**Background**
Demolition contractors break out concrete inside standing buildings, where hand breakers injure people and excavators do not fit. They need a remote-controlled demolition robot: a small self-propelled machine that works a hydraulic breaker on an arm while the operator stands clear. The maker is a steel fabricator that welds and machines its own plate and buys its hydraulics. It has no foundry, and its edge tumbler takes plates up to 300 mm.

**Goals**
- Break at 2.3 m from the turning axis and at 2.7 m height.
- Carry tools up to 105 kg, and press the chisel down with 2 kN.
- Swing the arm through at least 220° without driving.
- Travel at 2.4 km/h and climb a 20° ramp.
- Let one person change tools on site without spanners.

**Constraints**
- Volume: 150 a year. Works cost: 45,000 euros at most.
- Travelling width 660 mm at most; folded height 1.05 m at most.
- Mass with breaker: 647 kg.
- Supply: 400 V three-phase from a 16 A site socket; drive power 9.8 kW. A 300 N pull on the trailing cable must not load its plug.
- Breaker: 87 kg, 27 l/min at 180 bar. Its 25 mm flange has six M12 holes in two rows, 222 mm apart, at 56 mm pitch.
- Any stop command or lost radio link ends all motion, even with one fault in the stop circuit.
- A crane must lift the whole machine with 1 t shackles to EN 13889.
- The machine works in dust, water and falling rubble.

The designer's answer:

**What the brief asks of the structure**

1. **Load case.** The worst case is a 105 kg tool held level at full reach. I take its centre 0.3 m beyond its pivot, which puts it 2.16 m from the slew axis. The arm's own links are estimated at 96 kg.

2. **Standing still.** On the tracks alone the machine tips sideways over the belt's edge, 0.30 m out. The tool turns it over with 105 × 1.86 = 195 kg·m; chassis and turret hold with 549 × 0.30 = 165. So four legs fold down and put the foot pins 0.61 m out. Straight ahead is then the weakest direction, with an estimated margin of 1.4. The driver board must let the arm unfold only with all four feet bearing on the floor, and lift a leg only with the arm folded. This is missed: the model has no sensors for either. Pressure in a leg's cylinder cannot tell a foot on the floor from a piston at the end of its stroke, so before release the kind and places of the sensors must be worked out, and how the arm's signals cross the slip ring.

**Getting a 9.8 kW machine through a 660 mm gap**

3. **Only a small turret turns.** Slewing the power unit with the arm, as an excavator does, loses. Motor, bell housing and pump are 688 mm long, so they would sweep a circle wider than the 660 mm allowed. They lie lengthwise between the tracks instead. Facing ahead, the turret's covers are 564 mm wide, inside the 597 mm over the tracks.

4. **Crossing the slew joint.** A hose loop under the turret would hang where motor and pump lie. A rotary union with a slip ring takes its place. With one valve block in the chassis and one in the turret, only pressure, return, load sensing and one harness cross; a single block would send twelve hoses through.

5. **Slew drive.** A cylinder on a crank reaches dead centre before 180°. An orbital motor therefore drives a 17-tooth pinion on an 84-tooth ring. On a floor sloping 10°, arm and tool pull round with 320 kg·m × 9.81 × sin 10° = 545 Nm; the drive is rated at 1,500 Nm. Welded stops end the 245° sweep short of the hood.

**Reaching far and folding low**

6. **Three links, not two.** With the first at 33°, two equal links for 2.3 m need (2,300 − 30 − 780) / (1 + cos 33°) = 810 mm each. Folded back to 141°, the first puts the elbow's centre at 535 + 810 × sin 141° = 1,045 mm, and the joint round it breaks the height limit. Links of 501, 800 and 606 mm fold to about 0.92 m.

7. **Cylinder 2 stands on the turret.** Mounted on arm 1, it would let arm 2 turn with arm 1. From the turret, when arm 1 swings from 79° to 110°, arm 2 turns about 15° instead of 31°. That helps an operator who steers by eye.

8. **Forces at 18 MPa, at the worst positions.**

| Joint | Needs | Has |
|---|---|---|
| Arm 1, at 33° | 3.1 kNm | 41.6 kN × 86 mm = 3.6 kNm |
| Arm 2, arm 1 fully back | 2.3 kNm | 56 kN × 52 mm = 2.9 kNm |
| Arm 3, level, at its upper stop | 1.1 kNm | 35 kN × 63 mm = 2.2 kNm |
| Tool tilt | 0.3 kNm | 0.7 kNm |

   The bores are 63, 63, 50 and 40 mm. Load-holding valves hold the arm when the oil stops.

9. **Arms as closed boxes of S355.** A side force on the chisel twists the arm, which an open channel resists poorly. Just beyond its cheeks arm 2 is 86 × 74 × 5 mm. Even if it bore the whole 1.66 kNm there, without help from cylinder 3, it would see 1.66 × 10⁶ / 33,600 = 49 MPa. That leaves out the hammering, so the fatigue of the arm's welds must be worked out before release. Cast arms would need patterns for 150 sets a year. Laser-cut plate needs none, and the cost aim settles it.

10. **Joints that can be rebuilt.** Pins of 42CrMo4 run in greased bronze bushes. Split cones lock the arm pins in their forks, so that wear stays in the bushes. The arm cylinders' eyes see at most 56,000 / (2 × 30 × 30) = 31 MPa.

**Moving and standing**

11. **Tracks.** Each motor's 340 Nm at a 97 mm pitch radius pulls 3.5 kN. With oil and the 105 kg tool the machine is estimated at 768 kg, so a 20° ramp asks 768 × 9.81 × sin 20° = 2.6 kN of both together.

12. **Legs.** Each leg is an S355 channel with a 50 mm cylinder inside it, out of the rubble. At working angle it gives 35.3 kN × 51 mm = 1.8 kNm, or 4.7 kN at the foot, 384 mm out. The channel is too deep for the press brake, so a U-die forms it.

**Living on a 16 A socket**

13. **Power.** The pump's 27 l/min at 18 MPa is 8.1 kW of oil power. The motor would draw 19 A at 9.8 kW, so the driver board reads its current and throttles the valves to a mean of 16 A.

14. **Stopping.** Valve coils and motor contactor have separate stop paths. Each passes one contact of the safety relay and one of the receiver, and either path alone stops motion.

15. **Cable pull.** A clamp at the end of the rear arm takes the drag, and the plug hangs slack.

**How each family is made**

- Chassis, turret and arms: laser-cut plate, folded where needed, and welded. Pin holes are reamed in line after welding; the slew ring's seats are milled after it.
- Small plates that a hand meets are tumbled. Long ones and the drawn covers do not fit the tumbler, so their edges are brushed.
- Hood, deck, turret covers and skirts: drawn DC01, because they curve two ways.
- Bosses, pins, wheels and bushes: turned.
- Lamp grilles: sintered PA12, since 150 of each hand do not repay a mould.
- Bought: motor, pump, valves, cylinders, orbital motors, slew ring, union, cooler, belts, couplings and breaker.

**Hoses**

- Sizes run from DN5 for legs and slew to DN10 for pressure and breaker lines, and DN12 for the returns in the chassis. The suction hose is DN25.
- Arm hoses slide through straps on arm 1; their slack lies under the turret covers.
- Three cylinder guards slide with the rods and shield them from rubble.

**Assembly and service**

1. Weld, ream, mill and paint; press in bushes, bearings and seals.
2. Fit legs, chassis valve, track motors, wheels and belts.
3. Fit union and cooler. Raise the power unit from below on its belly tray; it drops out the same way.
4. Add tank, electrical cabinet and hood, then slew ring, turret and deck halves.
5. Pin on arm 1 with cylinders 1 and 2, and fit the turret valve. Pin on arms 2 and 3 with their cylinders and guards, then the tool linkage and the tool.
6. Finish hoses and harness; lift the hood off to fill the tank, bleed, test the stops and refit it. Fit lamps and turret covers.

Hatches in both chassis sides open on the valve. Each idler backs off 35 mm to release its belt.

**Check against the brief**

- Reach: met, 2.64 m out and 3.05 m up.
- Tool of 105 kg: met at every arm joint; missed on stability until the board can sense feet and arm, and then to be tested.
- Feed of 2 kN: met; arm 3 needs 1.3 kNm and has 24 kN × 63 mm = 1.5 kNm.
- Sweep: met, 245°.
- Travel: met, 2.7 km/h; pull on the ramp met, grip to be tested.
- Tool change: two pins with linch pins and quick couplings need no spanner, since each tool is sold bolted to its own holder and both of the breaker's hoses have plug halves. The two plugs are alike, so before release the hoses and their couplings must be marked against crossing. Handling by one person is to be tested.
- Width and height: met, 597 mm and about 0.92 m.
- Mass: missed. The estimate is 731 kg before oil and hoses, 13 % over; the closed boxes and thick turret plates cost weight. Saving 84 kg on chassis and turret would cut the tipping margin to about 1.4 × 465 / 549 = 1.2. Before release the buyer must say whether about 750 kg, with oil, will do; a no changes the design.
- Supply: met on average, missed at full power. Full 9.8 kW cannot be held on 16 A, and the start draws about 130 A for 0.2 s, so the socket needs slow fuses or a curve D breaker. Before release the buyer must choose between short spells at full power and 32 A sockets, which need a 32 A inlet on the machine and a wider clamp for their thicker cable; if neither will do, the design changes.
- Cable pull: the arm carries 300 N × 0.237 m = 71 Nm, about 43 MPa at the screw holes of its steel tube, which yields at 235 MPa or more; the clamp's grip is to be tested.
- Breaker flange: met; the holder plate has six holes for M12 in two rows, 222 mm apart, at 56 mm pitch, and 55 mm bolts pass its 12 mm, the flange's 25 mm and the lock nut. Breaker oil: the pump gives 27 l/min at 180 bar, but the 16 A socket allows that only for short spells; at 140 bar the motor draws an estimated 14 A and can run on.
- Stops: two paths provided; single faults to be tested.
- Crane lift: met on strength at the rear bracket's joint to the chassis if both rear slings pull alike, open elsewhere, and still to be proof-tested. All four eyes must be used, with plumb slings from a spreader; on the front pair alone the machine pitches over. In S235 the rear bracket's joint to the chassis would be weakest: it would yield at an estimated 2.2 times the hanging load and break at about 2.2 × 360 / 235 = 3.4 times, short of the usual 4. So the chassis tail and the housing's rear plate above it are of S355, in which the joint breaks at about 2.2 × 470 / 235 = 4.4 times. Before release the sum must be repeated for the next weakest place, and with one rear sling slack, when the other takes the load of both.
- Dust, water and rubble: to be tested.
- Volume: suits laser-cut plate and bought hydraulics.
- Cost: not costed, so it is open whether 45,000 euros will do; parts, dies and hours must be priced before release. Plate instead of castings, bought units and unmoulded grilles serve it.

design.py (build123d, millimetres) builds the pieces and their assembly, and ends with product, the parts list, where each made piece names the folder of its shop programs. Its other words: bodies: what moves as one, the first standing still; joins: how the copies of a body hold; joints: a tree, each at 0 in the pose drawn; stops: copies that meet at the end of a range; loops: pins that close a linkage; couples: gears, screws, belts and cables; cables: drawn only; order: each copy with the way it comes from, and how far; show: about six seconds of the product at work; digs: goes into the ground; yearly: how many are made in a year; spec: the ratings, loads, sizes and flows of such a product; drives: what moves each axis; tools: tool points with their payload. Part 1 of 6:

FILE: design.py
"""Origin: the floor under the slew axis; x to the rear, z up."""

import math
from collections import defaultdict
from functools import cache
from itertools import groupby

from build123d import *


# ---------------------------------------------------------------- pose and ranges, degrees
SLEW, SLEW_SWEEP = 51, 245
ARM1_ANGLE, ARM1_RANGE = 79, (33, 141)  # from level
ARM2_ANGLE, ARM2_RANGE = -65, (-141, -7)  # each of the others from the link before it; arm 2 needs arm 1 for its two ends
ARM3_ANGLE, ARM3_RANGE = -66, (-109, 14)
TOOL_ANGLE, TOOL_RANGE = 55, (-6, 144)
LEG_ANGLE, LEG_RANGE, FOOT_RANGE = -36, (-44, 79), (-17, 41)

# ---------------------------------------------------------------- threads and pins
PITCH = {3: 0.5, 4: 0.7, 5: 0.8, 6: 1.0, 8: 1.25, 10: 1.5, 12: 1.75, 14: 1.5, 16: 2.0, 20: 1.5, 22: 1.5, 33: 2.0}  # M14 and from M20 fine, for ports and panel parts
CLEAR = {3: 3.4, 4: 4.5, 5: 5.5, 6: 6.6, 8: 9, 10: 11, 12: 13.5}
BIG_PIN, SMALL_PIN, PIN_PLAY, PIN_THREAD = 30, 25, 0.06, 22
BIG_SEAT, SMALL_SEAT, BUSH_GRIP, BUSH_LENGTHS, BUSH_FLANGE = 36, 32, 0.07, {BIG_PIN: 28, SMALL_PIN: 20}, 2
BUSH_SHRINK = 0.05  # by which the bore closes when the bush is pressed in
SLEEVE_LENGTHS, SLEEVE_TIP, SLEEVE_TAPER, SLEEVE_PROUD = {BIG_PIN: 9, SMALL_PIN: 12}, 0.5, 0.2, 1  # the split cones that lock a pin in its fork
EYE_BUSHES = {BIG_PIN: (34, 30), SMALL_PIN: (28, 20)}  # outside and length, ISO 3547
BIG_BOSS, SMALL_BOSS, BOSS_EDGE, WELD_GAP, KEYWAY_DEPTH = 52, 46, 0.8, 0.2, 3.3
WELD_BEVEL, NOSE_BEVEL = 0.6, 3.5  # the groove for a boss's weld, which is dressed flush: of the plate's thickness, and on the nose boss, where it makes a V 4 deep
EDGE_BREAK = 0.3  # on the cut edges of the large plates that a hand meets; they are too long to tumble, and are brushed
NIPPLE_OFFSET = {BIG_BOSS: 0, SMALL_BOSS: 15}  # from the middle of a boss
FORK = 53  # half the width over every fork of the arm
PIN_WASHER, WASHER_T, CLINCH_HOLE, STANDOFF_D = (35, 13, 5), 3, 5.4, {3: 4.2, 5: 7.1}
BUTTON_HOLE, GLAND_HOLE, SMALL_GLAND_HOLE = 22.5, 20.5, 12.5
QUICK_GRIP, QUICK_TAIL, LINCH_D, CENTRE_HOLE, FOOT_SHIM = 132, 14, 6, 3.5, 4

# ---------------------------------------------------------------- hoses SAE 100R17 for 210 bar, and their ends on the stubs 8L, 12S and 15L of ISO 8434-1
HOSES = {"DN5": (11, 45), "DN6": (12, 50), "DN8": (14, 55), "DN10": (18, 65), "DN12": (21, 90)}  # outside, and least radius of a bend
END_NAMES = {14: "Small hose", 20: "Hose", 22: "Return hose"}  # by thread
NUTS = {14: (17, 16, 8), 20: (24, 20, 11), 22: (27, 22, 12)}  # across flats, height, and depth to the stub's end
FERRULES = {14: (17, 26), 20: (25, 34), 22: (28, 36)}  # diameter and length
END_LENGTHS, ELBOW_DROPS, LONG_DROP = {14: 48, 20: 62, 22: 68}, {14: 32, 20: 42, 22: 46}, 52  # from the nut's face, or an elbow's corner, to the hose; from the nut's face to the corner
STUB_HEX, STUB_LENGTHS, ADAPTER_THREAD = 4, {14: 14, 20: 18, 22: 19}, 9

# ---------------------------------------------------------------- chassis; heights are from the underside of the tracks
TUB_HALF, TUB_T, TUB_FRONT, TUB_REAR, TUB_LOW, TUB_TOP = 160, 8, -332, 683, 54, 350
TUB_IN = TUB_HALF - TUB_T
TRAY_FRONT, TRAY_REAR, TRAY_T, TRAY_PLAY = -235, 440, 8, 0.4
TRAY_BOLTS, RAIL_W, RAIL_T = (-200, -20, 200, 400), 20, 12
RAIL_Y = TUB_IN - RAIL_W / 2
HATCH_AT, HATCH_SIZE, HATCH_LAP, HATCH_T, HATCH_SCREWS = (584, 244), (130, 96), (22, 10), 3, ((-76, 24), (76, 40), (76, -40))  # beside the chassis valve
RING_DECK_T, RING_DECK_SIZE, RING_DECK_TOP = 20, (360, 380), 366
RING_DECK_LOW = RING_DECK_TOP - RING_DECK_T
BEAM_T, BEAM_HALF, BEAM_XS = 12, 276, (-240, 258, 286)
DECK_TOP, DECK_T, DECK_EDGE, DECK_REAR, DECK_HOLE, DECK_SCREW_Y = 398, 2.5, 30, 275, 492, 205
DECK_PLANS = ((300, -341, 291, 104), (370, -332, 284, 100), (DECK_TOP, -275, 256, 70))  # height, front, half width, corner
DECK_RIM = ((-360, 353), (-300, 353), (-125, 317), (52, 320), (66, 346), (DECK_REAR, 366))
HOUSE_HALF, HOUSE_BELT, HOUSE_T, HOUSE_LOW = 270, 283, 3, 307
HOUSE_FRONT, HOUSE_REAR = (347, 526), (TUB_REAR, 553)  # ends of the seam under the hood
REAR_T, LEDGE_Z, LEDGE_FRONT = 4, 548, 604
CORNER_T, CORNER_W, CORNER_SCREW_Y, CORNER_SCREW_ZS = 8, 40, 255, (320, 360, 400)
HOOD_T, HOOD_EDGE, HOOD_TOP = 2, 14, 709
HOOD_PROFILE = ((345, 490), (349, 658), (440, 703), (500, HOOD_TOP), (640, 706), (696, 490))
HOOD_RECESS, HOOD_RECESS_HALF = ((345, 604), (466, HOOD_TOP)), 120  # cylinder 1 sweeps through it when the folded arm slews
HOOD_SCREW_Y, HOOD_SCREW_Z = 205, 572
LIFT_EYE, LIFT_EYE_T, LIFT_EYE_R, LIFT_SCREWS = (-176, 275), 10, 24, ((0, 0), (-34, -10))
LIFT_HOLE, LIFT_PAD_R, LIFT_PAD_T, SLING_HOLE, SLING_TILT = (-96, -8), 16, 25, 40, 15  # the shackle's hole lies ahead of the deck beam, under a hole in the deck
SHACKLE_HOLE, SHACKLE_EYE_R = 20, 22  # in all four eyes, for a shackle EN 13889 of 1 t
REAR_EYE_Z, REAR_EYE_OUT, REAR_EYE_ROOT = 190, 30, 60  # the hole's height, its distance from the rear bracket's face, and the length of the welded edge
ANTENNA_AT, ANTENNA_HOLE = (560, 190), 16.5
SHELF_Z, SHELF_T, HOSE_SLOT, HOSE_SLOT_Z = 186, 8, (110, 24, 11), 288
TANK_X, TANK_HALF, TANK_LOW, TANK_T, TANK_LID_T = (360, 560), 232, 362, 3, 6
TANK_BAR_XS, TANK_BAR_T, TANK_BOLT_Y = (385, 485), 8, 249
SUCTION_AT, SUCTION_THREAD, SOCKET_D, SOCKET_H, SUCTION_DROP = (435, -118), 33, 52, 18, 38  # port ISO 6149 M33 x 2
LEAK_AT, DRAIN_AT, DRAIN_PAD_T, DRAIN_HOLE, LEAK_DROP = (435, 64), (532, 195), 15, 25, 18  # ports ISO 6149 M20 x 1.5
PORT_CONES, PORT_CONE_ANGLE = {20: (21.8, 2.4), 33: (35.4, 3.1)}, 15  # the O-ring's seat, ISO 6149-1: across and deep
TANK_UNDER = TUB_TOP + TANK_BAR_T
FILTER_AT, FILTER_PORT_Z, BREATHER_AT, SENSOR_AT = (420, 157), 46, (410, -170), (420, -95)
RECEIVER_AT, RECEIVER_SIZE, RECEIVER_FEET = (425, 20), (64, 144, 44), (44, 164)  # on the tank's lid
RECEIVER_PLUGS = {"cabinet": (12, 52, 20, 22), "antenna": (-18, 52, 12, 16), "control": (12, -52, 14, 18)}  # x, y, diameter and height
CABINET_X, CABINET_HALF, CABINET_HIGH, CABINET_T = (472, 632), 241, 106, 2
RIM_T, RIM_IN, RIM_OUT, LID_STOP, LID_SCREWS, LID_PLAY, GASKET = 2.5, 6, (3, 13), 6, (110, 492), 1, (8, 5)
DAMPER_H, DAMPER_XS, DAMPER_Y = 18, (490, 617), 178
EARTH_STUDS = {"supply": (-222, 620), "lid": (-186, 620), "outside": (-228, 592)}  # y and z on the cabinet's back
LID_STUD, BOND_AT, STUD_LENGTH = (600, -140), (654, -150), 12  # under the lid and on the ledge
CABINET_Z = LEDGE_Z + DAMPER_H
CABINET_MID = sum(CABINET_X) / 2
DEVICES = {  # in the cabinet: x and y, length and width, height of its terminals and overall, and its screws from its middle
    "Fuse holder": (-33, -211, 81, 52.5, 30, 60, 33),
    "Contactor": (0, -142, 116, 45, 62, 92, 66),
    "Current transducer": (0, -103, 116, 22.5, 60, 90, 66),
    "Phase relay": (0, -77, 90, 17.5, 36, 66, 66),
    "Power supply": (0, -26, 116, 65, 66, 96, 66),
    "Safety relay": (0, 28, 116, 22.5, 60, 90, 66),
    "Terminal strip": (-34, 211, 46, 46, 30, 36, 31),
}
GLANDS = {"motor": (574, -223), "mains": (595, -203), "panel": (574, -183), "chassis": (572, 210), "turret": (597, 224), "fan and stop": (574, 180)}  # in the floor
FRONT_GLANDS, FRONT_GLAND_Z = {"oil": -200, "receiver": 205}, 638
BOARD_SIZE, BOARD_T, BOARD_HOLES, BOARD_Y, SPACER_H = (140, 112), 1.6, (65, 102, 3, 2), 108, 10
PLUGS = {"supply": (52, -46), "relay": (35, -46), "starter": (16, -47), "receiver": (-16, -48), "oil": (-52, -48), "pressure": (-38, -48), "chassis": (-32, 44), "turret": (34, 44), "fan": (58, 44)}
COOLER_Z, COOLER_SCREWS, COOLER_INLET, COOLER_OUTLET = 405, (250, 100), (574, 99, 334), (656, 198, 430)
VENT, VENT_GRID, VENT_Z = (112, 11), (118, 15, 2, 10), 418
PANEL_Z, PANEL_YS, LEAD_HOLE = 517, {"Stop button": 115, "Control socket": -48, "Reset button": -80, "Main switch": -125}, (48, 522)  # on the rear plate, between the folded legs
LEAD_ARM, LEAD_ARM_T, LEAD_ARM_X, LEAD_ARM_HOLE = (40, 25), 3, (694, 980), (701, 8)
LEAD_POST_D, LEAD_POST_T, LEAD_POST_X, LEAD_BRACKET_Z = 48, 22, 723, 546
LEAD_ARM_Z, LEAD_BOLT_X, INLET_X = LEAD_BRACKET_Z + LEAD_POST_T, (LEAD_POST_X - 10, LEAD_POST_X + 10), 875
CLAMP_X, CLAMP_HALF, CLAMP_BORE, CLAMP_SCREWS, CLAMP_COVER_T, CLAMP_BOSS = 960, (30, 42, 16.5), 16, 26, 3, (11, 7)  # DIN 3015-1 size 2, for the site's cable
MOTOR_X, MOTOR_Z, MOTOR_FEET, MOTOR_FOOT_T, MOUNT_H = 30, 214, ((119, 297), 108), 15, 20  # IEC 132 with a B14 face
BELL_LENGTH, BELL_BOLTS, SAE_A_PILOT, SAE_A_BOLTS = 138, 165, 82.55, 106.4
PUMP_COVER, PUMP_PORT_Z, PORT_BLOCK, PORT_BLOCK_SCREWS, REGULATOR = 104, 132, (70, 74, 34), 50, (-88, 100)
PORT_BLOCK_OUTLETS, PUMP_LEAK = (24, 56), (0, -64, 54)
CHASSIS_VALVE_X, VALVE_BODY, VALVE_FEET, VALVE_FOOT_T = 584, (256, 80, 68), (274, 48), 10
VALVE_PITCH, VALVE_ROW, VALVE_INLET, COIL_D, COIL_REACH, COIL_Z = 32, 18, 64, 31, 74, 44
VALVE_SECTIONS = {  # by their places along the block
    "Valve block": dict(zip(("cylinder 1", "slew", "cylinder 2", "cylinder 4", "cylinder 3", "tool"), range(-112, 49, VALVE_PITCH))),
    "Chassis valve block": {(name, side): s * (VALVE_INLET / 2 + (k + 0.5) * VALVE_PITCH) for k, name in enumerate(("rear", "track", "front")) for side, s in (("left", -1), ("right", 1))},
}
VALVE_INLETS = {"Valve block": (VALVE_BODY[0] - VALVE_INLET) / 2, "Chassis valve block": 0}

# ---------------------------------------------------------------- tracks
WIDTH, TRACK_W, WHEEL_Z, SPROCKET_X, IDLER_X = 597, 130, 120, 510, -218
TRACK_Y = (WIDTH - TRACK_W) / 2
BELT_IN, BELT_OUT, BELT_LINKS, SPROCKET_TEETH, SPROCKET_T = 92, 106, 44, 13, 20
FRAME_HALF, FRAME_T, FRAME_BEND, FRAME_Z, FRAME_X = 44, 6, 9, (75, 171), (-256, 395)
IDLER_GAP, IDLER_GAP_X, TIE_X = 30, -86, (-92, 18)  # the slot in the frame's back, and the plate that closes it to a box
ROLLER_D, ROLLER_XS = 120, (84, 208, 332)
ROLLER_Z = WHEEL_Z - BELT_IN + ROLLER_D / 2
RIM_W, HUB_D, HUB_W, IDLER_HOLE, AXLE_LENGTH, AXLE_BORE = 24, 68, 61, 42, 2 * (FRAME_HALF - FRAME_T) - 0.4, 13
BEARING_BORE, BEARING_D, BEARING_W, BEARING_GRIP = 25, 52, 15, 0.01  # 6205
SEAL_BORE, SEAL_W, SPACER_LENGTHS, SPACER_GRIP = 32, 7, {"Idler": 8, "Roller": 14}, 0.04  # shaft seal DIN 3760, 32 x 52 x 7, on a sleeve that is pressed on the axle
SPACER_BORE = BEARING_BORE + BEARING_GRIP - SPACER_GRIP
BEARING_SHOULDER = HUB_W / 2 - SEAL_W - BEARING_W
IDLER_TRAVEL, SLOT_NUT, IDLER_SLOT = (14, 35), 22, 14  # forward and back
BULKHEAD_X, BULKHEAD_T, YOKE_BACK, YOKE_T, TENSION_SCREW, TENSION_HEAD = -52, 16, 112, 6, 80, 10
SPANNER_WINDOW_X, SPANNER_WINDOW = -85, (70, 48, 14)  # behind the idler's cover
STUB_XS, STUB_Z, STUB_BOX = (-6, 260), 135, (80, 40, 4)
COVER_GAP, COVER_T, COVER_SEAM, COVER_SCREW_Y, COVER_STAYS = 11, 3, -31, 255, ((-138, 134), (-44, 88))
COVER_SCREWS, COVER_NOSE = (0, 190, 370), 20
DRIVE_PILOT, DRIVE_BOLTS, DRIVE_FLANGE_T, DRIVE_SHAFT, DRIVE_KEY, KEY_BACK = 108, 128, 12, 32, (10, 8, 45), 25
DRIVE_LENGTH, DRIVE_FLAT, DRIVE_VALVE, DRIVE_VALVE_Z, DRIVE_VALVE_SCREWS = 155, 50, (50, 60, 24), -80, 28  # the holding valve on a track motor's front
SPROCKET_HUB_D, SPROCKET_HUB_Z, HUB_PLATE_D, HUB_PLATE_T = 64, (-35, 16), 44, 6

# ---------------------------------------------------------------- outriggers; a leg's sizes run along its back from the hinge
LEG_OFFSET, LEG_W, LEG_T, LEG_BEND, LEG_BACK, LEG_SPAN = 80, 114, 6, 9, 104, (-22, 459)
LEG_RAM_PIN, FOOT_PIN, FOOT_PIN_H, FOOT_T, FOOT_HALF = (314, 55), (428, 64), 36, 6, 75
LEG_HINGE = (225, 202)
LIFT = FOOT_PIN_H - LEG_HINGE[1] - FOOT_PIN[0] * math.sin(math.radians(LEG_ANGLE)) - FOOT_PIN[1] * math.cos(math.radians(LEG_ANGLE))  # of the tracks off the floor
LEG_ANCHOR = (LEG_HINGE[0] - 12, LEG_HINGE[1] + 71)
LUG_T, LUG_OUT, LUG_Z, WEB_Y, WEB_T, ROOF_Z, ROOF_T = 12, 34, (118, 190), 88, 10, 341, 4
LEG_BOSS_LENGTH, BRIDGE_H, FACE_T = 97, 30, 6
LEG_COLLAR_D, LEG_COLLAR_T = 50, 8
LEG_BLOCK, LEG_BLOCK_T = 50, 20  # inside the leg, on each side of the cylinder's eye
LEG_BLOCK_Z = LEG_W / 2 - LEG_T - LEG_BLOCK_T / 2
DIAPHRAGM_T, DIAPHRAGM_ZS, DIAPHRAGM_SLOT = 4, (214, ROOF_Z), (110, 54, 11)

# ---------------------------------------------------------------- slew ring and turret; x forward, y to the left
SEAT_DEPTH, SEAT_DS, PILOT_PLAY, LEAD_IN = 2, {"ring": 350, "race": 270}, 0.1, 0.5  # the ring's two seats and their spigots are milled after welding
RING_Z, RING_H, RING_PATH, RACE_BORE = RING_DECK_TOP - SEAT_DEPTH, 40, 262, 180
UNION_D, UNION_HIGH, UNION_FLAT, UNION_SCREWS, UNION_FLANGE_T = 78, 146, 34, (110, 86), 10
UNION_SEAT, UNION_PORT_ZS, UNION_PORT_ANGLES, UNION_BLOCK, UNION_BLOCK_PORTS = 36, (447, 476), (-130, -85), (64, 64, 46), (-37, -5, -27)
UNION_ARM_T, UNION_ARM_SCREWS, UNION_ARM_PITCH = 3, (58, 24), 22  # the screws' distance from the axis and above the floor
MODULE, RING_TEETH, PINION_TEETH, BACKLASH, PINION_W = 4, 84, 17, 0.4, 35
RING_BOLTS, RACE_BOLTS = (292, 12), (222, 12)  # circle and count
PINION_ANGLE, PINION_HUB_D, PINION_HUB_H, MOTOR_SEAT_T, MOTOR_BORE = 255, 56, 25, 20, SAE_A_PILOT + 0.05
PINION_TOP, PINION_RECESS, PINION_POCKET = 14, 10, 41  # below the motor's flange, and for the bolt
PINION_LENGTH = PINION_HUB_H + PINION_W
STOP_RS, STOP_ARC, STOP_T, STOP_ANGLE = (195, 225), 12, 25, 230  # the fixed stop's angle is on the chassis
PINION_OFFSET = MODULE * (RING_TEETH + PINION_TEETH) / 2
FLOOR_T, FLOOR_R = 20, 250.5
FLOOR_TOP = RING_Z + RING_H - SEAT_DEPTH + FLOOR_T
CHEEK_T, CHEEK_WINDOW, TURRET_VALVE_AT = 10, (-76, 22, 496), (-20, 157)  # the window's ends and top
SLEW_MOTOR_D, SLEW_VALVE, SLEW_VALVE_AT = 112, (48, 40, 60), (0, 60, -90)
SHELL_T, SHELL_EDGE, DRUM_R, DRUM_KNUCKLE = 2, 12, 297, 505
DRUM_SKIRT = ((254, 406), (283, 440), (DRUM_R, 490))
DRUM_TOP = (790, 259, -49)  # height, radius and offset of the upper section
DRUM_ROOF, DRUM_CROWN, DRUM_FLAT = ((310, 648), (0, 738), (-318, 772)), 0.11, ((282, 440), (267, 790))
SEAM = ((320, 509), (152, 523), (88, 468), (-320, 520))
SLOT = ((320, 68), (235, 68), (190, 88), (-320, 88))
COVER_BOLTS, POST_T = {"Front": (27, 527), "Side": (77, 484), "Rear": (155, 535)}, 12  # angle and height
BEZEL_ANGLE, BEZEL_T, BEZEL_SEAT = 40, 4, 2.5  # bezel, window and slats are given as seen from this angle: across and up
BEZEL = ((-108, 549), (70, 561), (117, 656), (-88, 640))
BEZEL_WINDOW = ((-68, 559), (30, 566), (35, 606), (17, 641), (-50, 635), (-76, 585))
BEZEL_SCREWS = ((22.4, 561), (51, 572), (62, 642), (24.5, 628))  # angle and height
LAMP_Z, SLAT_PITCH, SLAT_W, SLAT_OUT, SLAT_TILT = 600, 22, 4, 7, 4
LAMP_ANGLE, LAMP_R, LAMP_HIGH, LAMP_SCREW_DROP, LAMP_LUG_T = 36, 232, 58, 12, 4
LAMP_SEAT = LAMP_Z - LAMP_HIGH / 2
LAMP_HOLE, LAMP_HOLES = 80, ((32.5, 597), (38.5, 602))  # two overlapping round punches

# ---------------------------------------------------------------- arm; x along each link from its pivot, y toward its back
SHOULDER, RAM1_FOOT, RAM2_FOOT = (30, 535), (-128, 525), (138, 542)  # in the turret: forward and up
ARM1, ARM1_HALF, ARM1_T, RAM1_HEAD = 501, 40, 8, (493, 115)
ARM2, ARM2_HALF, ARM2_T, RAM2_HEAD, RAM3_FOOT = 800, 43, 5, (188, -76), (305, -80)
ARM2_TOP, ARM2_BOTTOM, ARM2_BOX, ARM2_NOSE = 48, -26, 62, 36
ARM2_FOLD_R, ARM2_VENT, ARM2_VENT_Y = 10, 6, 8  # the wall that closes arm 2's box at the elbow
ARM3, ARM3_HALF, ARM3_T, ARM3_DEEP, RAM3_HEAD, RAM4_FOOT = 606, 38, 8, 34, (118, -90), (30, 90)
JOGGLE, ROCKER_PIVOT = (156, 216), (527, -2)
ARM3_BOX, BOX_LIP = 120, 10  # where arm 3's box begins, and how far a top plate stands over the box's end wall
CLOSING_T, CLOSING_R = 6, 14  # the closing plates of arms 1 and 3, and the inside radius of their folds
ROCKER, ROCKER_T, RAM4_HEAD, LINK, LINK_T = 187, 12, (142, 35), 142, 20
ROCKER_HOLE, ROCKER_HOLE_D = (62, 14), 8
HOLDER_PIN, HOLDER_BASE, HOLDER_T, HOLDER_X, HOLDER_HALF = (112, -33), -80, 12, (-120, 184), 72
TOOL_BOLTS = [(x, z) for x in (-56, 166) for z in (-56, 0, 56)]
SHOULDER_BOSS_LENGTH, NOSE_BOSS_LENGTH, LINK_BOSS_LENGTH = 81, 85, 77
STRAP_X, STRAP_OUT, STRAP_T, STRAP_BOLT_Y = 258, 76, 4, 32
COUPLING_X, COUPLING_YS, COUPLING_Z, COUPLING_PLATE = 615, (28, -27, -80), 89, 6
COUPLING_STUB, TOOL_COUPLING = 30, 116
GUARD_T, GUARD_PLAY, GUARD_GAP = 3, 1.5, 2  # beside and under the tube
SLIDE_R, SLIDE_H, SLIDE_PLAY = 10, 6, 0.2  # the domed slides in a guard's tail
BREAKER_X, FLANGE_T, BREAKER_NOSE, CHISEL_D, CHISEL_TIP, CHISEL_STROKE = 53, 25, -648, 45, -780, 25
BREAKER_ROWS = ((-117, -41, 150, 66), (-159, -14, 143, 62), (-322, -14, 133, 60), (-384, -15, 112, 56), (-493, -10, 104, 52))
BREAKER_NOSE_ROWS = ((-490, -10, 104, 52, 22), (-500, -17, 114, 58, 18), (-555, -17, 112, 58, 18), (-582, 8, 111, 56, 18), (-608, 10, 108, 52, 18), (-631, 15, 92, 39, 30))
CHISEL_COLLAR = (-500, -480)
BREAKER_PORT, BREAKER_PLUGS, BREAKER_STUB = (37, -188, 86), ((78, -216), (41, -231)), 14
BREAKER_RECESS, BREAKER_PLATE = (58, 88, 6), (66, 52, 16)  # in each side of the flange: middle, length and depth; middle, length and height
BREAKER_RIBS, BREAKER_SIDE_PLUG, BREAKER_GREASE_HOLE = (-4, 126), (52, -336), (52, -456)

# Cylinders: bore, tube, rod, closed length, stroke, cap, neck, (pin, width, angle of the grease nipple) of the foot's and of the head's eye
RAMS = {
    "Cylinder 1": (63, 73, 32, 376, 257, 28, 31, (BIG_PIN, 85, 120), (BIG_PIN, 63, 0)),
    "Cylinder 2": (63, 73, 32, 387, 198, 37, 31, (BIG_PIN, 85, -120), (BIG_PIN, 85, -20)),
    "Cylinder 3": (50, 58, 28, 371, 261, 32, 31, (BIG_PIN, 85, 170), (BIG_PIN, 89, 0)),
    "Cylinder 4": (40, 50, 25, 374, 227, 34, 56, (BIG_PIN, 89, -150), (SMALL_PIN, 81, 45)),
    "Leg cylinder": (50, 58, 28, 248, 125, 26, 36, (SMALL_PIN, 61, 130), (SMALL_PIN, 43, -20)),
}
PISTON, RAM_PORT, RAM_PIPE_D = 20, 15, 8  # a valve's two ports lie this far from the cylinder's middle plane
RAM_VALVES = {"Cylinder 1": (60, 16, -8), "Cylinder 3": (70, 114, 8), "Cylinder 4": (279, 313, 7), "Leg cylinder": (76, 40, 8)}  # the face with the ports, the other end, and the ports' height over the tube
RAM2_PORTS, RAM2_VALVE_ZS = ((44, -42), (24, -60)), (-44, 20)  # cylinder 2's valve is on its cap, with its ports to the left
RAM_PIPES = {"Cylinder 1": ((38, 0), (293, 0)), "Cylinder 2": ((46, -29), (262, -16)), "Cylinder 3": ((104, 0), (306, 0)), "Cylinder 4": ((44, 0), (296, 0)), "Leg cylinder": ((66, 0), (172, 0))}  # its ends: along the tube, and the angle round it
PIPE_UNIONS = ("Cylinder 1", "Cylinder 2")
GUARDS = {"Cylinder 2": (330, 13, 50), "Cylinder 3": (335, 13, 10), "Cylinder 4": (325, 38, 10)}  # length, the screws behind the eye, and the slides ahead of the tail
GUARD_SCREW, GUARD_PAD, PAD_SCREW, GUARD_SLOTS = 11, 50, 38, {"Cylinder 2": (56, 106)}  # the pad's screw from the tail, and slots from the eye


# ================================================================ sketches
def outline(*circles):
    """A face whose edge runs round circles (x, y, r) on their common tangents: left round r > 0, right round r < 0."""
    runs = []
    for (x0, y0, r0), (x1, y1, r1) in zip(circles, circles[1:] + circles[:1]):
        turn = math.atan2(y1 - y0, x1 - x0) - math.asin((r1 - r0) / math.hypot(x1 - x0, y1 - y0))
        out = Vector(math.sin(turn), -math.cos(turn))
        runs.append((Vector(x0, y0) + out * r0, Vector(x1, y1) + out * r1))
    edges = []
    for (a, b), (c, _) in zip(runs, runs[1:] + runs[:1]):
        edges.append(Edge.make_line(a, b))
        if (c - b).length > 1e-6:
            edges.append(Edge.make_tangent_arc(b, b - a, c))
    face = Face(Wire(edges))
    return face if face.normal_at().Z > 0 else -face


def corner(before, at, after, r):
    """The circle that rounds a corner with radius r."""
    u, v = (Vector(*at[:2]) - Vector(*before[:2])).normalized(), (Vector(*after[:2]) - Vector(*at[:2])).normalized()
    centre = Vector(*at[:2]) + (v - u).normalized() * (r / math.cos(math.radians(u.get_angle(v)) / 2))
    return centre.X, centre.Y, math.copysign(r, u.cross(v).Z)


def rounded(*points, r=0):
    """A polygon through (x, y) or (x, y, radius)."""
    return outline(*(corner(points[k - 1], p, points[(k + 1) % len(points)], p[2] if len(p) > 2 else r) for k, p in enumerate(points)))


def both_sides(*half):
    """Points or circles of an outline, followed by their mirror images about x = 0."""
    return (*half, *((-p[0], *p[1:]) for p in reversed(half)))


def folded(points, t, r):
    """The section of sheet t thick, folded along a centre line with inside radius r."""
    def end(a, b):
        along = (Vector(*b) - Vector(*a)).normalized() * (t / 2)
        return [(b[0] + s * along.Y, b[1] - s * along.X, 0) for s in (1, -1)]

    bends = [corner(*points[k - 1:k + 2], r + t / 2) for k in range(1, len(points) - 1)]
    return outline(*((x, y, s + t / 2) for x, y, s in bends), *end(*points[-2:]), *((x, y, t / 2 - s) for x, y, s in reversed(bends)), *end(points[1], points[0]))


def channel(half, high, t, r):
    """The section of a channel, by its outside, with its back on y = 0."""
    return folded([(t / 2 - half, high), (t / 2 - half, math.copysign(t / 2, high)), (half - t / 2, math.copysign(t / 2, high)), (half - t / 2, high)], t, r)


def box_section(wide, high, wall):
    return rounded(*both_sides((wide / 2, -high / 2), (wide / 2, high / 2)), r=2 * wall) - rounded(*both_sides((wide / 2 - wall, wall - high / 2), (wide / 2 - wall, high / 2 - wall)), r=wall)


def half_section(*points):
    """The half section (radius, z) of a round piece."""
    return Plane.XZ * Face(Wire.make_polygon(points))


def gear(teeth):
    """Involute teeth of 20 degrees, the first on +x."""
    pitch_r = MODULE * teeth / 2
    base, root, tip = pitch_r * math.cos(math.radians(20)), pitch_r - 1.25 * MODULE, pitch_r + MODULE
    involute = lambda r: math.tan(a := math.acos(min(base / r, 1))) - a
    half = lambda r: (math.pi * MODULE / 2 - BACKLASH / 2) / (2 * pitch_r) + involute(pitch_r) - involute(r)
    polar = lambda r, a: Vector(r * math.cos(a), r * math.sin(a))
    radii, step, edges = [max(base, root) + (tip - max(base, root)) * k / 4 for k in range(5)], 2 * math.pi / teeth, []
    for a in (k * step for k in range(teeth)):
        rising, falling = ([polar(r, a + s * half(r)) for r in radii] for s in (-1, 1))
        edges += [Edge.make_spline(rising), Edge.make_three_point_arc(rising[-1], polar(tip, a), falling[-1]), Edge.make_spline(falling[::-1])]
        if base > root:
            edges += [Edge.make_line(polar(root, a - half(base)), rising[0]), Edge.make_line(falling[0], polar(root, a + half(base)))]
        edges.append(Edge.make_three_point_arc(polar(root, a + half(root)), polar(root, a + step / 2), polar(root, a + step - half(root))))
    face = Face(Wire(edges))
    return face.fillet_2d(0.46 * MODULE, [v for v in face.vertices() if Vector(v).length < root + 0.01]) if base > root else face


@cache
def tapped_hole(d, depth):
    """A blind tapped hole down from z = 0, drilled three pitches deeper."""
    core, drilled = (d - PITCH[d]) / 2, depth + 3 * PITCH[d]
    return Solid.revolve(half_section((0, 0), (d / 2, 0), (d / 2, -depth), (core, -depth), (core, -drilled), (0, -drilled - 0.6 * core)), 360, Axis.Z)


def rims(part, d):
    """The round edges of a diameter, from the lowest up."""
    return part.edges().filter_by(GeomType.CIRCLE).filter_by(lambda e: abs(2 * e.radius - d) < 0.01).sort_by(Axis.Z)


def cut_edges(part):
    """The edges on both sides of a flat or bent plate, without those of its round holes."""
    beside, skins, left = defaultdict(list), [], set(part.faces())
    for face in part.faces():
        for edge in face.edges():
            beside[edge].append(face)
    while left:
        skins.append(skin := [left.pop()])
        for face in skin:
            smooth = {other for e in face.edges() for other in beside[e] if other in left and other.normal_at(e @ 0.5).dot(face.normal_at(e @ 0.5)) > 0.82}
            skin += smooth
            left -= smooth
    sides = [face for skin in sorted(skins, key=lambda skin: sum(f.area for f in skin))[-2:] for face in skin]
    return [edge for edge, faces in beside.items() if not edge.is_closed and sum(face in sides for face in faces) == 1]


def rim_breaks(shell):
    """The edge break along the trimmed rim of a drawn shell, as a wedge for each stretch between its creases."""
    wedges = []
    for edge in (e for e in cut_edges(shell) if e.length > 5):
        faces, steps, sections = [f for f in shell.faces() if edge in f.edges()], 8 + int(edge.length / 20), []
        for k in range(steps + 1):
            at = edge.position_at(0.5 + (edge.length - 1) * k / steps, PositionMode.LENGTH)
            first, second = (face.normal_at(at) for face in faces)
            out, across = (first + second).normalized(), (first - second).normalized()
            root = at - out * (EDGE_BREAK * first.dot(across))
            sections.append(Wire.make_polygon([root + across * 0.7, root - across * 0.7, root + out]))
        wedges.append(Solid.make_loft(sections))
    return wedges


def other_hand(piece, plane=Plane.XZ):
    with BuildPart() as part:
        add(mirror(piece, plane, mode=Mode.PRIVATE))
    return part.part


def facing(origin, way):
    """A place whose z points along way."""
    return Plane(origin, z_dir=way).location


UP, DOWN = (Align.CENTER, Align.CENTER, Align.MIN), (Align.CENTER, Align.CENTER, Align.MAX)
ALONG_X, ALONG_Y = (0, 90, 0), (-90, 0, 0)


# ================================================================ standard parts
@cache
def make_hex_bolt(d, length):
    flats, high = {8: (13, 5.3), 10: (16, 6.4), 12: (18, 7.5), 16: (24, 10)}[d]
    with BuildPart() as bolt:
        with BuildSketch():
            RegularPolygon(flats / 2, 6, major_radius=False)
        extrude(amount=high)
        Cylinder(d / 2, length, align=DOWN)
    return bolt.part


@cache
def make_cap_screw(d, length):
    head, key = {3: (5.5, 2.5), 4: (7, 3), 6: (10, 5), 8: (13, 6), 10: (16, 8), 12: (18, 10)}[d]
    with BuildPart() as screw:
        Cylinder(head / 2, d, align=UP)
        Cylinder(d / 2, length, align=DOWN)
        with BuildSketch(Plane.XY.offset(d)):
            RegularPolygon(key / 2, 6, major_radius=False)
        extrude(amount=-d / 2, mode=Mode.SUBTRACT)
    return screw.part


@cache
def make_button_screw(d, length):
    head, high, key = {4: (7.6, 2.2, 2.5), 5: (9.5, 2.75, 3), 6: (10.5, 3.3, 4), 8: (14, 4.4, 5)}[d]
    with BuildPart() as screw:
        revolve(half_section((0, -length), (d / 2, -length), (d / 2, 0), (head / 2, 0), (head / 2, 0.15 * high), (0.4 * head, 0.65 * high), (0.22 * head, high), (0, high)), Axis.Z)
        with BuildSketch(Plane.XY.offset(high)):
            RegularPolygon(key / 2, 6, major_radius=False)
        extrude(amount=-0.6 * high, mode=Mode.SUBTRACT)
    return screw.part


@cache
def make_nut(d, insert=0, high=0):
    flats, full = {5: (8, 4.7), 6: (10, 5.2), 12: (18, 10.8), 16: (24, 14.8), 20: (30, 18)}[d]
    return make_hexagon(flats, d, high or full, insert)


@cache
def make_hexagon(flats, d, high, insert=0):
    """A nut, or the flat nut of a gland or push button."""
    with BuildPart() as nut:
        with BuildSketch():
            RegularPolygon(flats / 2, 6, major_radius=False)
        extrude(amount=high)
        Cylinder(0.46 * flats, high + insert, align=UP)
        Hole(d / 2)
    return nut.part


@cache
def make_slot_nut():
    """Its tongue runs in the track frame's slot, so that it needs no spanner."""
    with BuildPart() as nut:
        Box(SLOT_NUT, SLOT_NUT, 8, align=UP)
        with BuildSketch():
            SlotOverall(SLOT_NUT, IDLER_SLOT - 0.3)
        extrude(amount=1 - FRAME_T)
        Hole(6)
    return nut.part


WELD_NUTS = {6: (10, 5), 8: (14, 6.5), 10: (17, 8), 12: (19, 9.5)}  # DIN 928: square and height


@cache
def make_weld_nut(d):
    square, high = WELD_NUTS[d]
    with BuildPart() as nut:
        Box(square, square, high, align=UP)
        Hole(d / 2)
    return nut.part


@cache
def make_clinch_nut():
    with BuildPart() as nut:
        Cylinder(3.95, 2, align=UP)
        Cylinder(CLINCH_HOLE / 2, 0.9, align=DOWN)
        Hole(2)
    return nut.part


@cache
def make_edge_trim(wide, high, r, t):
    """A rubber channel round an opening in plate t thick."""
    with BuildPart() as trim:
        for grown, hollow, half, mode in ((4, -2, t / 2 + 1.5, Mode.ADD), (5, 0, t / 2, Mode.SUBTRACT)):
            with BuildSketch():
                RectangleRounded(wide + 2 * grown, high + 2 * grown, r + grown)
                RectangleRounded(wide + 2 * hollow, high + 2 * hollow, r + hollow, mode=Mode.SUBTRACT)
            extrude(amount=half, both=True, mode=mode)
    return trim.part


@cache
def make_grease_nipple():
    with BuildPart() as nipple:
        with BuildSketch():
            RegularPolygon(3.5, 6, major_radius=False)
        extrude(amount=3)
        revolve(half_section((0, -5.5), (3, -5.5), (3, 3), (2.4, 4), (2.4, 6), (3.25, 7.5), (3.25, 8.5), (2, 10), (0, 10)), Axis.Z)
    return nipple.part


@cache
def make_screw_plug():
    with BuildPart() as plug:
        Cylinder(12.5, 3, align=UP)
        Cylinder(10, 12, align=DOWN)
        with BuildSketch(Plane.XY.offset(3)):
            RegularPolygon(5, 6, major_radius=False)
        extrude(amount=-7, mode=Mode.SUBTRACT)
    return plug.part


@cache
def make_ring(outside, bore, high):
    """A washer, a spacer, or one ring of a ball bearing."""
    with BuildPart() as ring:
        Cylinder(outside / 2, high, align=UP)
        Hole(bore / 2)
    return ring.part


@cache
def make_earth_stud():
    with BuildPart() as stud:
        Cylinder(3, STUD_LENGTH, align=UP)
    return stud.part


@cache
def make_cable_lug():
    with BuildPart() as lug:
        extrude(outline((0, 0, 5.5), (12, 0, 2.5)), 0.8)
        with Locations((12, 0, 2.5)):
            Cylinder(2.5, 8, rotation=ALONG_X)
        Hole(3.25)
    return lug.part


@cache
def make_shaft_seal():
    r, lip = BEARING_D / 2, SEAL_BORE / 2 - 0.1
    with BuildPart() as seal:
        revolve(half_section((r, 0), (r, SEAL_W), (lip + 1, SEAL_W), (lip, 3), (lip, 2), (lip + 2, 2), (lip + 3.5, SEAL_W - 2), (r - 2.5, SEAL_W - 2), (r - 2.5, 0)), Axis.Z)
    return seal.part


@cache
def make_key(wide, high, length):
    """A parallel key, DIN 6885 A, along z."""
    with BuildPart() as key:
        with BuildSketch(Plane.YZ):
            SlotOverall(length, wide, rotation=90)
        extrude(amount=high)
    return key.part


@cache
def make_linch_pin():
    with BuildPart() as pin:
        Cylinder(LINCH_D / 2 - 0.1, 44, rotation=ALONG_X)
        with Locations((17.6, 0, 2.5)):
            Box(10, 10, 11)
        add(make_linch_ring(), mode=Mode.SUBTRACT)
    return pin.part


@cache
def make_linch_ring():
    with BuildPart() as ring:
        with Locations((2.5, 0, 4.2)):
            Torus(16.2, 0.8, rotation=(0, 0, 135))
    return ring.part


@cache
def make_stud_mount(d, high, thread, stud, depth):
    """A rubber mount, with a stud below and a tapped hole above."""
    with BuildPart() as mount:
        Cylinder(d / 2, high, align=UP)
        Cylinder(thread / 2, stud, align=DOWN)
        with Locations((0, 0, high)):
            Hole(thread / 2, depth)
    return mount.part


# ================================================================ hose ends, and the ports of the bought units
def hexagon(flats, high):
    return Solid.extrude(Face(Wire.make_polygon([Vector(flats / math.sqrt(3), 0).rotate(Axis.Z, 60 * k) for k in range(6)])), (0, 0, high))


@cache
def stub(d):
    """A port's adapter as it stands on z = 0."""
    return hexagon(NUTS[d][0], STUB_HEX) + Solid.make_cylinder(d / 2, STUB_LENGTHS[d])


@cache
def make_port_adapter(d):
    with BuildPart() as adapter:
        add(stub(d))
        Cylinder(d / 2, ADAPTER_THREAD, align=DOWN)
    return adapter.part


@cache
def make_hose_end(d):
    """A swivel nut with its crimped ferrule; it seals on the end of the stub."""
    (flats, high, deep), (ferrule, crimped), length = NUTS[d], FERRULES[d], END_LENGTHS[d]
    with BuildPart() as end:
        add(hexagon(flats, high))
        revolve(half_section((0, high), (d / 2 - 2, high), (d / 2 - 2, length - crimped - 2), (ferrule / 2, length - crimped), (ferrule / 2, length), (0, length)), Axis.Z)
        Cylinder(d / 2, deep, align=UP, mode=Mode.SUBTRACT)
    return end.part

@cache
def make_hose_elbow(d, drop):
    """The same with a bent tube; its hose leaves along x."""
    (flats, high, deep), (ferrule, crimped), length = NUTS[d], FERRULES[d], END_LENGTHS[d]
    r, bend = 0.3 * ferrule, ELBOW_DROPS[d] - high - 2
    with BuildPart() as elbow:
        add(hexagon(flats, high))
        Cylinder(r, drop - bend, align=UP)
        with BuildSketch(Plane.XY.offset(drop - bend)):
            Circle(r)
        revolve(axis=Axis((bend, 0, drop - bend), (0, 1, 0)), revolution_arc=90)
        with Locations((bend, 0, drop)):
            Cylinder(r, length - bend, rotation=ALONG_X, align=UP)
        with Locations((length, 0, drop)):
            Cylinder(ferrule / 2, crimped, rotation=ALONG_X, align=DOWN)
        Cylinder(d / 2, deep, align=UP, mode=Mode.SUBTRACT)
    return elbow.part


def port(d, at, way, turn=None, long=False):
    """A port: its thread, its seat, and its hose end. An elbow is turned so far about the port, from the unit's x, or from its y where the port points along x."""
    seat = Plane(at, x_dir=(0, 1, 0) if way[0] else (1, 0, 0), z_dir=way).location
    return d, seat, "end" if turn is None else "long elbow" if long else "elbow", turn or 0


def ram_ports(ram):
    """The ports for pushing and for pulling."""
    if ram == "Cylinder 2":
        return {k: port(14, (*at, RAM2_VALVE_ZS[0]), (0, 0, -1), turn) for k, at, turn in zip(LINES, RAM2_PORTS, (-112, -112))}
    face, back, over = RAM_VALVES[ram]
    y = math.copysign(RAMS[ram][1] / 2, over) + over
    return {k: port(14, (face, y, s * RAM_PORT), (math.copysign(1, face - back), 0, 0)) for k, s in zip(LINES, (1, -1))}


def section_ports(block, name, d, turns):
    """The two ports on top of a valve's section; where both hoses leave by elbows, the second passes over the first."""
    rows = (1, -1) if turns[0] and turns[0] > 0 else (-1, 1)
    return {(name, k): port(d, (VALVE_SECTIONS[block][name], row * VALVE_ROW, VALVE_BODY[2]), (0, 0, 1), turn, k == "B") for k, row, turn in zip(LINES, rows, turns)}


LINES, STRAIGHT = ("A", "B"), (None, None)
PORTS = {ram: ram_ports(ram) for ram in RAMS} | {"Valve block": {}, "Chassis valve block": {}}
for name, d, turns in (("cylinder 1", 14, STRAIGHT), ("slew", 14, (-138, -106)), ("cylinder 2", 14, (-42, -74)), ("cylinder 4", 14, (128, 102)), ("cylinder 3", 14, STRAIGHT), ("tool", 20, STRAIGHT)):
    PORTS["Valve block"] |= section_ports("Valve block", name, d, turns)
for side, s in (("left", -1), ("right", 1)):
    for name, turn, spreads in (("rear", -90, (10, 18)), ("track", 90, (-10, 6)), ("front", 90, (14, 14))):
        PORTS["Chassis valve block"] |= section_ports("Chassis valve block", (name, side), 14, [turn - s * spread for spread in spreads])
PORTS["Valve block"] |= {name: port(20, (VALVE_INLETS["Valve block"], -VALVE_INLET / 2, z - FLOOR_TOP), (0, -1, 0), -6) for name, z in zip(("pressure", "return"), UNION_PORT_ZS)}
PORTS["Valve block"] |= {"tool return": port(20, (VALVE_INLETS["Valve block"] + 12, -10, VALVE_BODY[2]), (0, 0, 1)), "load": port(14, (VALVE_BODY[0] / 2, 0, 26), (1, 0, 0), 174)}
PORTS["Chassis valve block"] |= {
    "pressure": port(20, (0, VALVE_BODY[1] / 2, 34), (0, 1, 0), -8),
    "return": port(22, (-12, VALVE_ROW, VALVE_BODY[2]), (0, 0, 1), 108),
    "load": port(14, (20, VALVE_ROW, VALVE_BODY[2]), (0, 0, 1), 90),
}
PORTS["Track motor valve"] = {k: port(14, (DRIVE_VALVE[0] / 2, s * RAM_PORT, DRIVE_VALVE[2] / 2), (1, 0, 0)) for k, s in zip(LINES, (1, -1))}
PORTS["Slew motor"] = {k: port(14, (SLEW_VALVE[0] / 2, SLEW_VALVE_AT[1] + 8, SLEW_VALVE_AT[2] + s * RAM_PORT), (1, 0, 0)) for k, s in zip(LINES, (1, -1))}
PORTS["Pump"] = {"leak": port(14, PUMP_LEAK, (0, -1, 0), -52)}
PORTS["Port block"] = {name: port(20, (0, PORT_BLOCK[2] / 2, z), (0, 1, 0)) for name, z in zip(("turret", "chassis"), PORT_BLOCK_OUTLETS)}
PORTS["Shuttle valve"] = {name: port(14, (s * 13, 0, 16), (s, 0, 0), 180) for name, s in (("chassis", 1), ("turret", -1))}
PORTS["Union spindle"] = {
    name: port(d, (UNION_BLOCK_PORTS[k], s * UNION_BLOCK[1] / 2, UNION_BLOCK_PORTS[2]), (0, s, 0), turn)
    for name, d, k, s, turn in (("pressure", 20, 0, 1, 125), ("cooler", 22, 1, 1, 0), ("load", 14, 0, -1, 180), ("chassis", 22, 1, -1, 0))
}
PORTS["Union housing"] = {
    name: (d, Rot(0, 0, UNION_PORT_ANGLES[k]) * port(d, (UNION_SEAT, 0, UNION_PORT_ZS[level] - RING_DECK_LOW), (1, 0, 0))[1], "elbow", turn)
    for name, d, k, level, turn in (("pressure", 20, 0, 0, 0), ("return", 20, 0, 1, 0), ("load", 14, 1, 0, 0), ("breaker", 20, 1, 1, 60))
}
PORTS["Oil cooler"] = {
    "inlet": port(22, (COOLER_INLET[1], COOLER_Z - COOLER_INLET[2], TUB_REAR - REAR_T - COOLER_INLET[0]), (0, 0, 1)),
    "outlet": port(22, (COOLER_OUTLET[1], COOLER_Z - COOLER_OUTLET[2], TUB_REAR - REAR_T - COOLER_OUTLET[0]), (1, 0, 0), 90),
}
PORTS["Return filter"] = {"inlet": port(22, (0, COOLER_OUTLET[1] - FILTER_AT[1], FILTER_PORT_Z), (0, 1, 0), 90)}
PORTS["Leak oil elbow"] = {"inlet": port(14, (12, 0, LEAK_DROP), (1, 0, 0))}


def port_stubs(unit):
    return [stub(d).moved(seat) for d, seat, *_ in PORTS[unit].values()]


# ================================================================ pins, bosses and bushes
def pin_cone(d):
    """The radius of a pin's end, and the length of the cone behind it."""
    r = d / 2 - SLEEVE_TIP - SLEEVE_TAPER * (SLEEVE_LENGTHS[d] - 2 * SLEEVE_PROUD)
    return r, ((d - PIN_PLAY) / 2 - r) / SLEEVE_TAPER


def pin(d, fork):
    """An expanding pin for a fork of this half width: a cone and a tapped hole at each end."""
    (r, cone), half = pin_cone(d), fork - SLEEVE_PROUD
    side = [((d - PIN_PLAY) / 2, half - cone), (r, half), (0, half)]
    with BuildPart() as part:
        revolve(half_section(*side, *((x, -z) for x, z in reversed(side))), Axis.Z)
        with Locations(*(facing((0, 0, s * half), (0, 0, s)) for s in (1, -1))):
            add(tapped_hole(12, PIN_THREAD), mode=Mode.SUBTRACT)
    return part.part


@cache
def make_pin_sleeve(d):
    """A split cone, which the washer on z = 0 drives between pin and fork."""
    length, tip = SLEEVE_LENGTHS[d], d / 2 - SLEEVE_TIP
    with BuildPart() as sleeve:
        revolve(half_section((d / 2, 0), (tip - SLEEVE_TAPER * length, 0), (tip, -length), (d / 2, -length)), Axis.Z)
        with Locations((d / 2, 0)):
            Box(d / 2, 2, 2 * length, mode=Mode.SUBTRACT)
    return sleeve.part


@cache
def make_arm_pin():
    return pin(BIG_PIN, FORK)


@cache
def make_short_arm_pin():
    return pin(BIG_PIN, ARM1_HALF)


@cache
def make_linkage_pin():
    return pin(SMALL_PIN, FORK)


@cache
def make_leg_pin():
    return pin(SMALL_PIN, LEG_W / 2 + LEG_COLLAR_T)


@cache
def make_anchor_pin():
    return pin(SMALL_PIN, LUG_OUT)


@cache
def make_leg_cylinder_pin():
    """A screw across it locks it in the leg."""
    with BuildPart() as part:
        Cylinder((SMALL_PIN - PIN_PLAY) / 2, LEG_W - 1)
        chamfer(part.edges().filter_by(GeomType.CIRCLE), 1)
        with Locations((0, 0, LEG_BLOCK_Z)):
            Cylinder(CLEAR[6] / 2, 2 * SMALL_PIN, rotation=ALONG_Y, mode=Mode.SUBTRACT)
    return part.part


@cache
def make_quick_pin():
    r, half = (SMALL_PIN - PIN_PLAY) / 2, QUICK_GRIP / 2
    with BuildPart() as part:
        revolve(half_section((0, -half - 6), (16, -half - 6), (17, -half - 5), (17, -half), (r, -half), (r, half + QUICK_TAIL - 2), (r - 2, half + QUICK_TAIL), (CENTRE_HOLE / math.sqrt(3), half + QUICK_TAIL), (0, half + QUICK_TAIL - CENTRE_HOLE)), Axis.Z)
        with Locations((0, 0, half + LINCH_D / 2 + 0.5)):
            Cylinder(LINCH_D / 2, 2 * SMALL_PIN, rotation=ALONG_X, mode=Mode.SUBTRACT)
    return part.part


def nipple_seat(outside):
    return facing((0, outside / 2, NIPPLE_OFFSET[outside]), (0, 1, 0))


def boss(outside, bore, length, bevel=BOSS_EDGE):
    with BuildPart() as part:
        Cylinder(outside / 2, length)
        Hole(bore / 2)
        chamfer(rims(part, bore), BOSS_EDGE)
        chamfer(rims(part, outside), bevel)
        if outside in NIPPLE_OFFSET:
            with Locations(nipple_seat(outside)):
                Hole(3, outside / 2)
    return part.part


@cache
def make_arm_boss():
    return boss(BIG_BOSS, BIG_SEAT, SHOULDER_BOSS_LENGTH)


@cache
def make_nose_boss():
    return boss(BIG_BOSS, BIG_SEAT, NOSE_BOSS_LENGTH, NOSE_BEVEL)


@cache
def make_link_boss():
    return boss(SMALL_BOSS, SMALL_SEAT, LINK_BOSS_LENGTH)


@cache
def make_leg_boss():
    return boss(SMALL_BOSS, SMALL_SEAT, LEG_BOSS_LENGTH)


@cache
def make_holder_collar():
    return boss(56, SMALL_PIN, QUICK_GRIP / 2 - FORK)


def port_mouth(d):
    """The diameters and depths of an ISO 6149 port, from its face down to its thread."""
    mouth, deep = PORT_CONES[d]
    throat = mouth - 2 * deep * math.tan(math.radians(PORT_CONE_ANGLE))
    return [(mouth, 0), (throat, deep), (d, deep + (throat - d) / 2)]


def tank_port(outside, high, d):
    """It stands on the tank's floor with z = 0."""
    with BuildPart() as port:
        revolve(half_section((d / 2, 0), (outside / 2, 0), (outside / 2, high), *((across / 2, high - deep) for across, deep in port_mouth(d))), Axis.Z)
    return port.part


@cache
def make_tank_socket():
    return tank_port(SOCKET_D, SOCKET_H, SUCTION_THREAD)


def bush(bore, seat):
    """A flanged bush; the flange, on z = 0, takes the thrust."""
    r, out, length = (bore + BUSH_SHRINK) / 2, (seat + BUSH_GRIP) / 2, BUSH_LENGTHS[bore]
    with BuildPart() as part:
        revolve(half_section((r + 0.5, BUSH_FLANGE), (out + 4, BUSH_FLANGE), (out + 4, 0), (out, 0), (out, 1 - length), (out - 0.5, -length), (r, -length), (r, BUSH_FLANGE - 0.5)), Axis.Z)
    return part.part


@cache
def make_arm_bush():
    return bush(BIG_PIN, BIG_SEAT)


@cache
def make_link_bush():
    return bush(SMALL_PIN, SMALL_SEAT)


# ================================================================ hydraulic cylinders and their guards; along x, pins along z
def eye_r(ram, pin_d):
    return 21 if pin_d == SMALL_PIN or ram == "Cylinder 3" else 26


def eye_nipple(ram, eye):
    pin_d, _, angle = eye
    return Rot(0, 0, angle) * facing((eye_r(ram, pin_d), 0, 0), (1, 0, 0))


def ram_eye(ram, eye):
    """Cylinder 2's eyes are stepped, to fold in between the sides of arm 1; cylinder 3's are slim, to pass its guard."""
    pin_d, wide, _ = eye
    with BuildPart(mode=Mode.PRIVATE) as part:
        Cylinder(eye_r(ram, pin_d), 60 if ram == "Cylinder 2" else wide)
        Cylinder(pin_d / 2 + 5, wide)
        with Locations(eye_nipple(ram, eye)):
            Hole(3, eye_r(ram, pin_d))
    return part.part


def pipe_run(ram):
    """The pipe from the valve to the other end of the tube: a place at its outer end with z back along it, and its length."""
    start, end = (Vector(x, RAMS[ram][1] / 2 + RAM_PIPE_D / 2 + 1 + 3 * (ram in PIPE_UNIONS and k), 0).rotate(Axis.X, angle) for k, (x, angle) in enumerate(RAM_PIPES[ram]))
    return facing(end, start - end), (start - end).length


@cache
def make_barrel(ram):
    """The tube with its foot's eye at the origin, its load-holding valve and the pipe to its other end."""
    bore, tube, rod, closed, stroke, cap, neck, eye, _ = RAMS[ram]
    r, end, floor = tube / 2, closed - neck, cap + 3
    gland, (pipe, length) = max(floor + PISTON + stroke + 3, end - 25), pipe_run(ram)
    with BuildPart() as barrel:
        add(ram_eye(ram, eye))
        with BuildSketch():
            Polygon((12, 0), (12, 19), (cap, r - 7), (cap, r), (gland, r), (gland + 3, r - 6), (end, r - 6), (end, 0), align=None)
        revolve(axis=Axis.X)
        if ram in RAM_VALVES:
            face, back, over = RAM_VALVES[ram]
            with BuildSketch(Plane.YZ.offset(face)):
                with Locations((math.copysign(r, over) + over, 0)):
                    SlotOverall(2 * RAM_PORT + 20, 20, rotation=90)
                with Locations((math.copysign(r, over), 0)):
                    Rectangle(16, 22)
            extrude(amount=back - face)
        else:
            extrude(Pos(0, 0, RAM2_VALVE_ZS[0]) * outline(*((*at, 11) for at in RAM2_PORTS[::-1])), RAM2_VALVE_ZS[1] - RAM2_VALVE_ZS[0], dir=(0, 0, 1))
            extrude(outline((cap - 8, -r + 8, 6), *((*at, 8) for at in RAM2_PORTS[::-1])), 14, both=True)
        add(port_stubs(ram))
        for k, (x, angle) in enumerate(RAM_PIPES[ram]):
            with Locations(Rot(angle, 0, 0) * Pos(x, r - 3)):
                Box(18, RAM_PIPE_D + 6 + 4 * (ram in PIPE_UNIONS and k), 14, align=(Align.CENTER, Align.MIN, Align.CENTER))
        with Locations(pipe):
            Cylinder(RAM_PIPE_D / 2, length, align=UP)
        if ram in PIPE_UNIONS:  # two nuts and a body, by which the pipe is joined at the gland
            with Locations(pipe * Pos(0, 0, 12)):
                Cylinder(5.5, 46, align=UP)
            add([hexagon(12, high).moved(pipe * Pos(0, 0, z)) for z, high in ((10, 14), (30, 6), (44, 16))])
        with BuildSketch():
            Polygon((floor, 0), (floor, bore / 2), (floor + PISTON + stroke, bore / 2), (floor + PISTON + stroke, rod / 2 + 0.05), (end, rod / 2 + 0.05), (end, 0), align=None)
        revolve(axis=Axis.X, mode=Mode.SUBTRACT)
        Hole(EYE_BUSHES[eye[0]][0] / 2)
    return barrel.part


@cache
def make_rod(ram):
    """Rod and piston, with the head's eye at the origin and the pad for a guard."""
    bore, tube, rod, closed, _, cap, _, _, eye = RAMS[ram]
    back = cap + 3 - closed
    with BuildPart() as part:
        add(ram_eye(ram, eye))
        with BuildSketch():
            Polygon((back, 0), (back, bore / 2 - 0.05), (back + PISTON, bore / 2 - 0.05), (back + PISTON, rod / 2), (0, rod / 2), (0, 0), align=None)
        revolve(axis=Axis.X)
        if ram in GUARDS:
            with Locations((-GUARDS[ram][1], 0, 0)):
                Box(22, tube / 2 + GUARD_GAP, 40, align=(Align.CENTER, Align.MAX, Align.CENTER))
            with Locations(*(facing((-GUARDS[ram][1], -tube / 2 - GUARD_GAP, s * GUARD_SCREW), (0, -1, 0)) for s in (1, -1))):
                Hole(4, 12)
        Hole(EYE_BUSHES[eye[0]][0] / 2)
    return part.part


def slide_seats(ram):
    """Inside a guard's tail, past the middle of the tube, so that the slides hook behind it."""
    r, (length, _, ahead) = RAMS[ram][1] / 2, GUARDS[ram]
    y = math.sqrt((r + SLIDE_R + SLIDE_PLAY) ** 2 - (r + GUARD_PLAY + SLIDE_R - SLIDE_H) ** 2)
    return [facing((ahead - length, y, s * (r + GUARD_PLAY)), (0, 0, -s)) for s in (1, -1)]


@cache
def make_guard_slide():
    with BuildPart() as slide:
        with Locations((0, 0, SLIDE_H - SLIDE_R)):
            Sphere(SLIDE_R)
        split(bisect_by=Plane.XY)
        Hole(2.5)
    return slide.part


@cache
def make_guard_pad():
    with BuildPart() as pad:
        Box(GUARD_PAD, GUARD_GAP - SLIDE_PLAY, 25, align=(Align.MIN, Align.MIN, Align.CENTER))
        with Locations(facing((PAD_SCREW, 0, 0), (0, 1, 0))):  # the screw's tip keeps it from creeping
            Hole(CLEAR[4] / 2)
    return pad.part
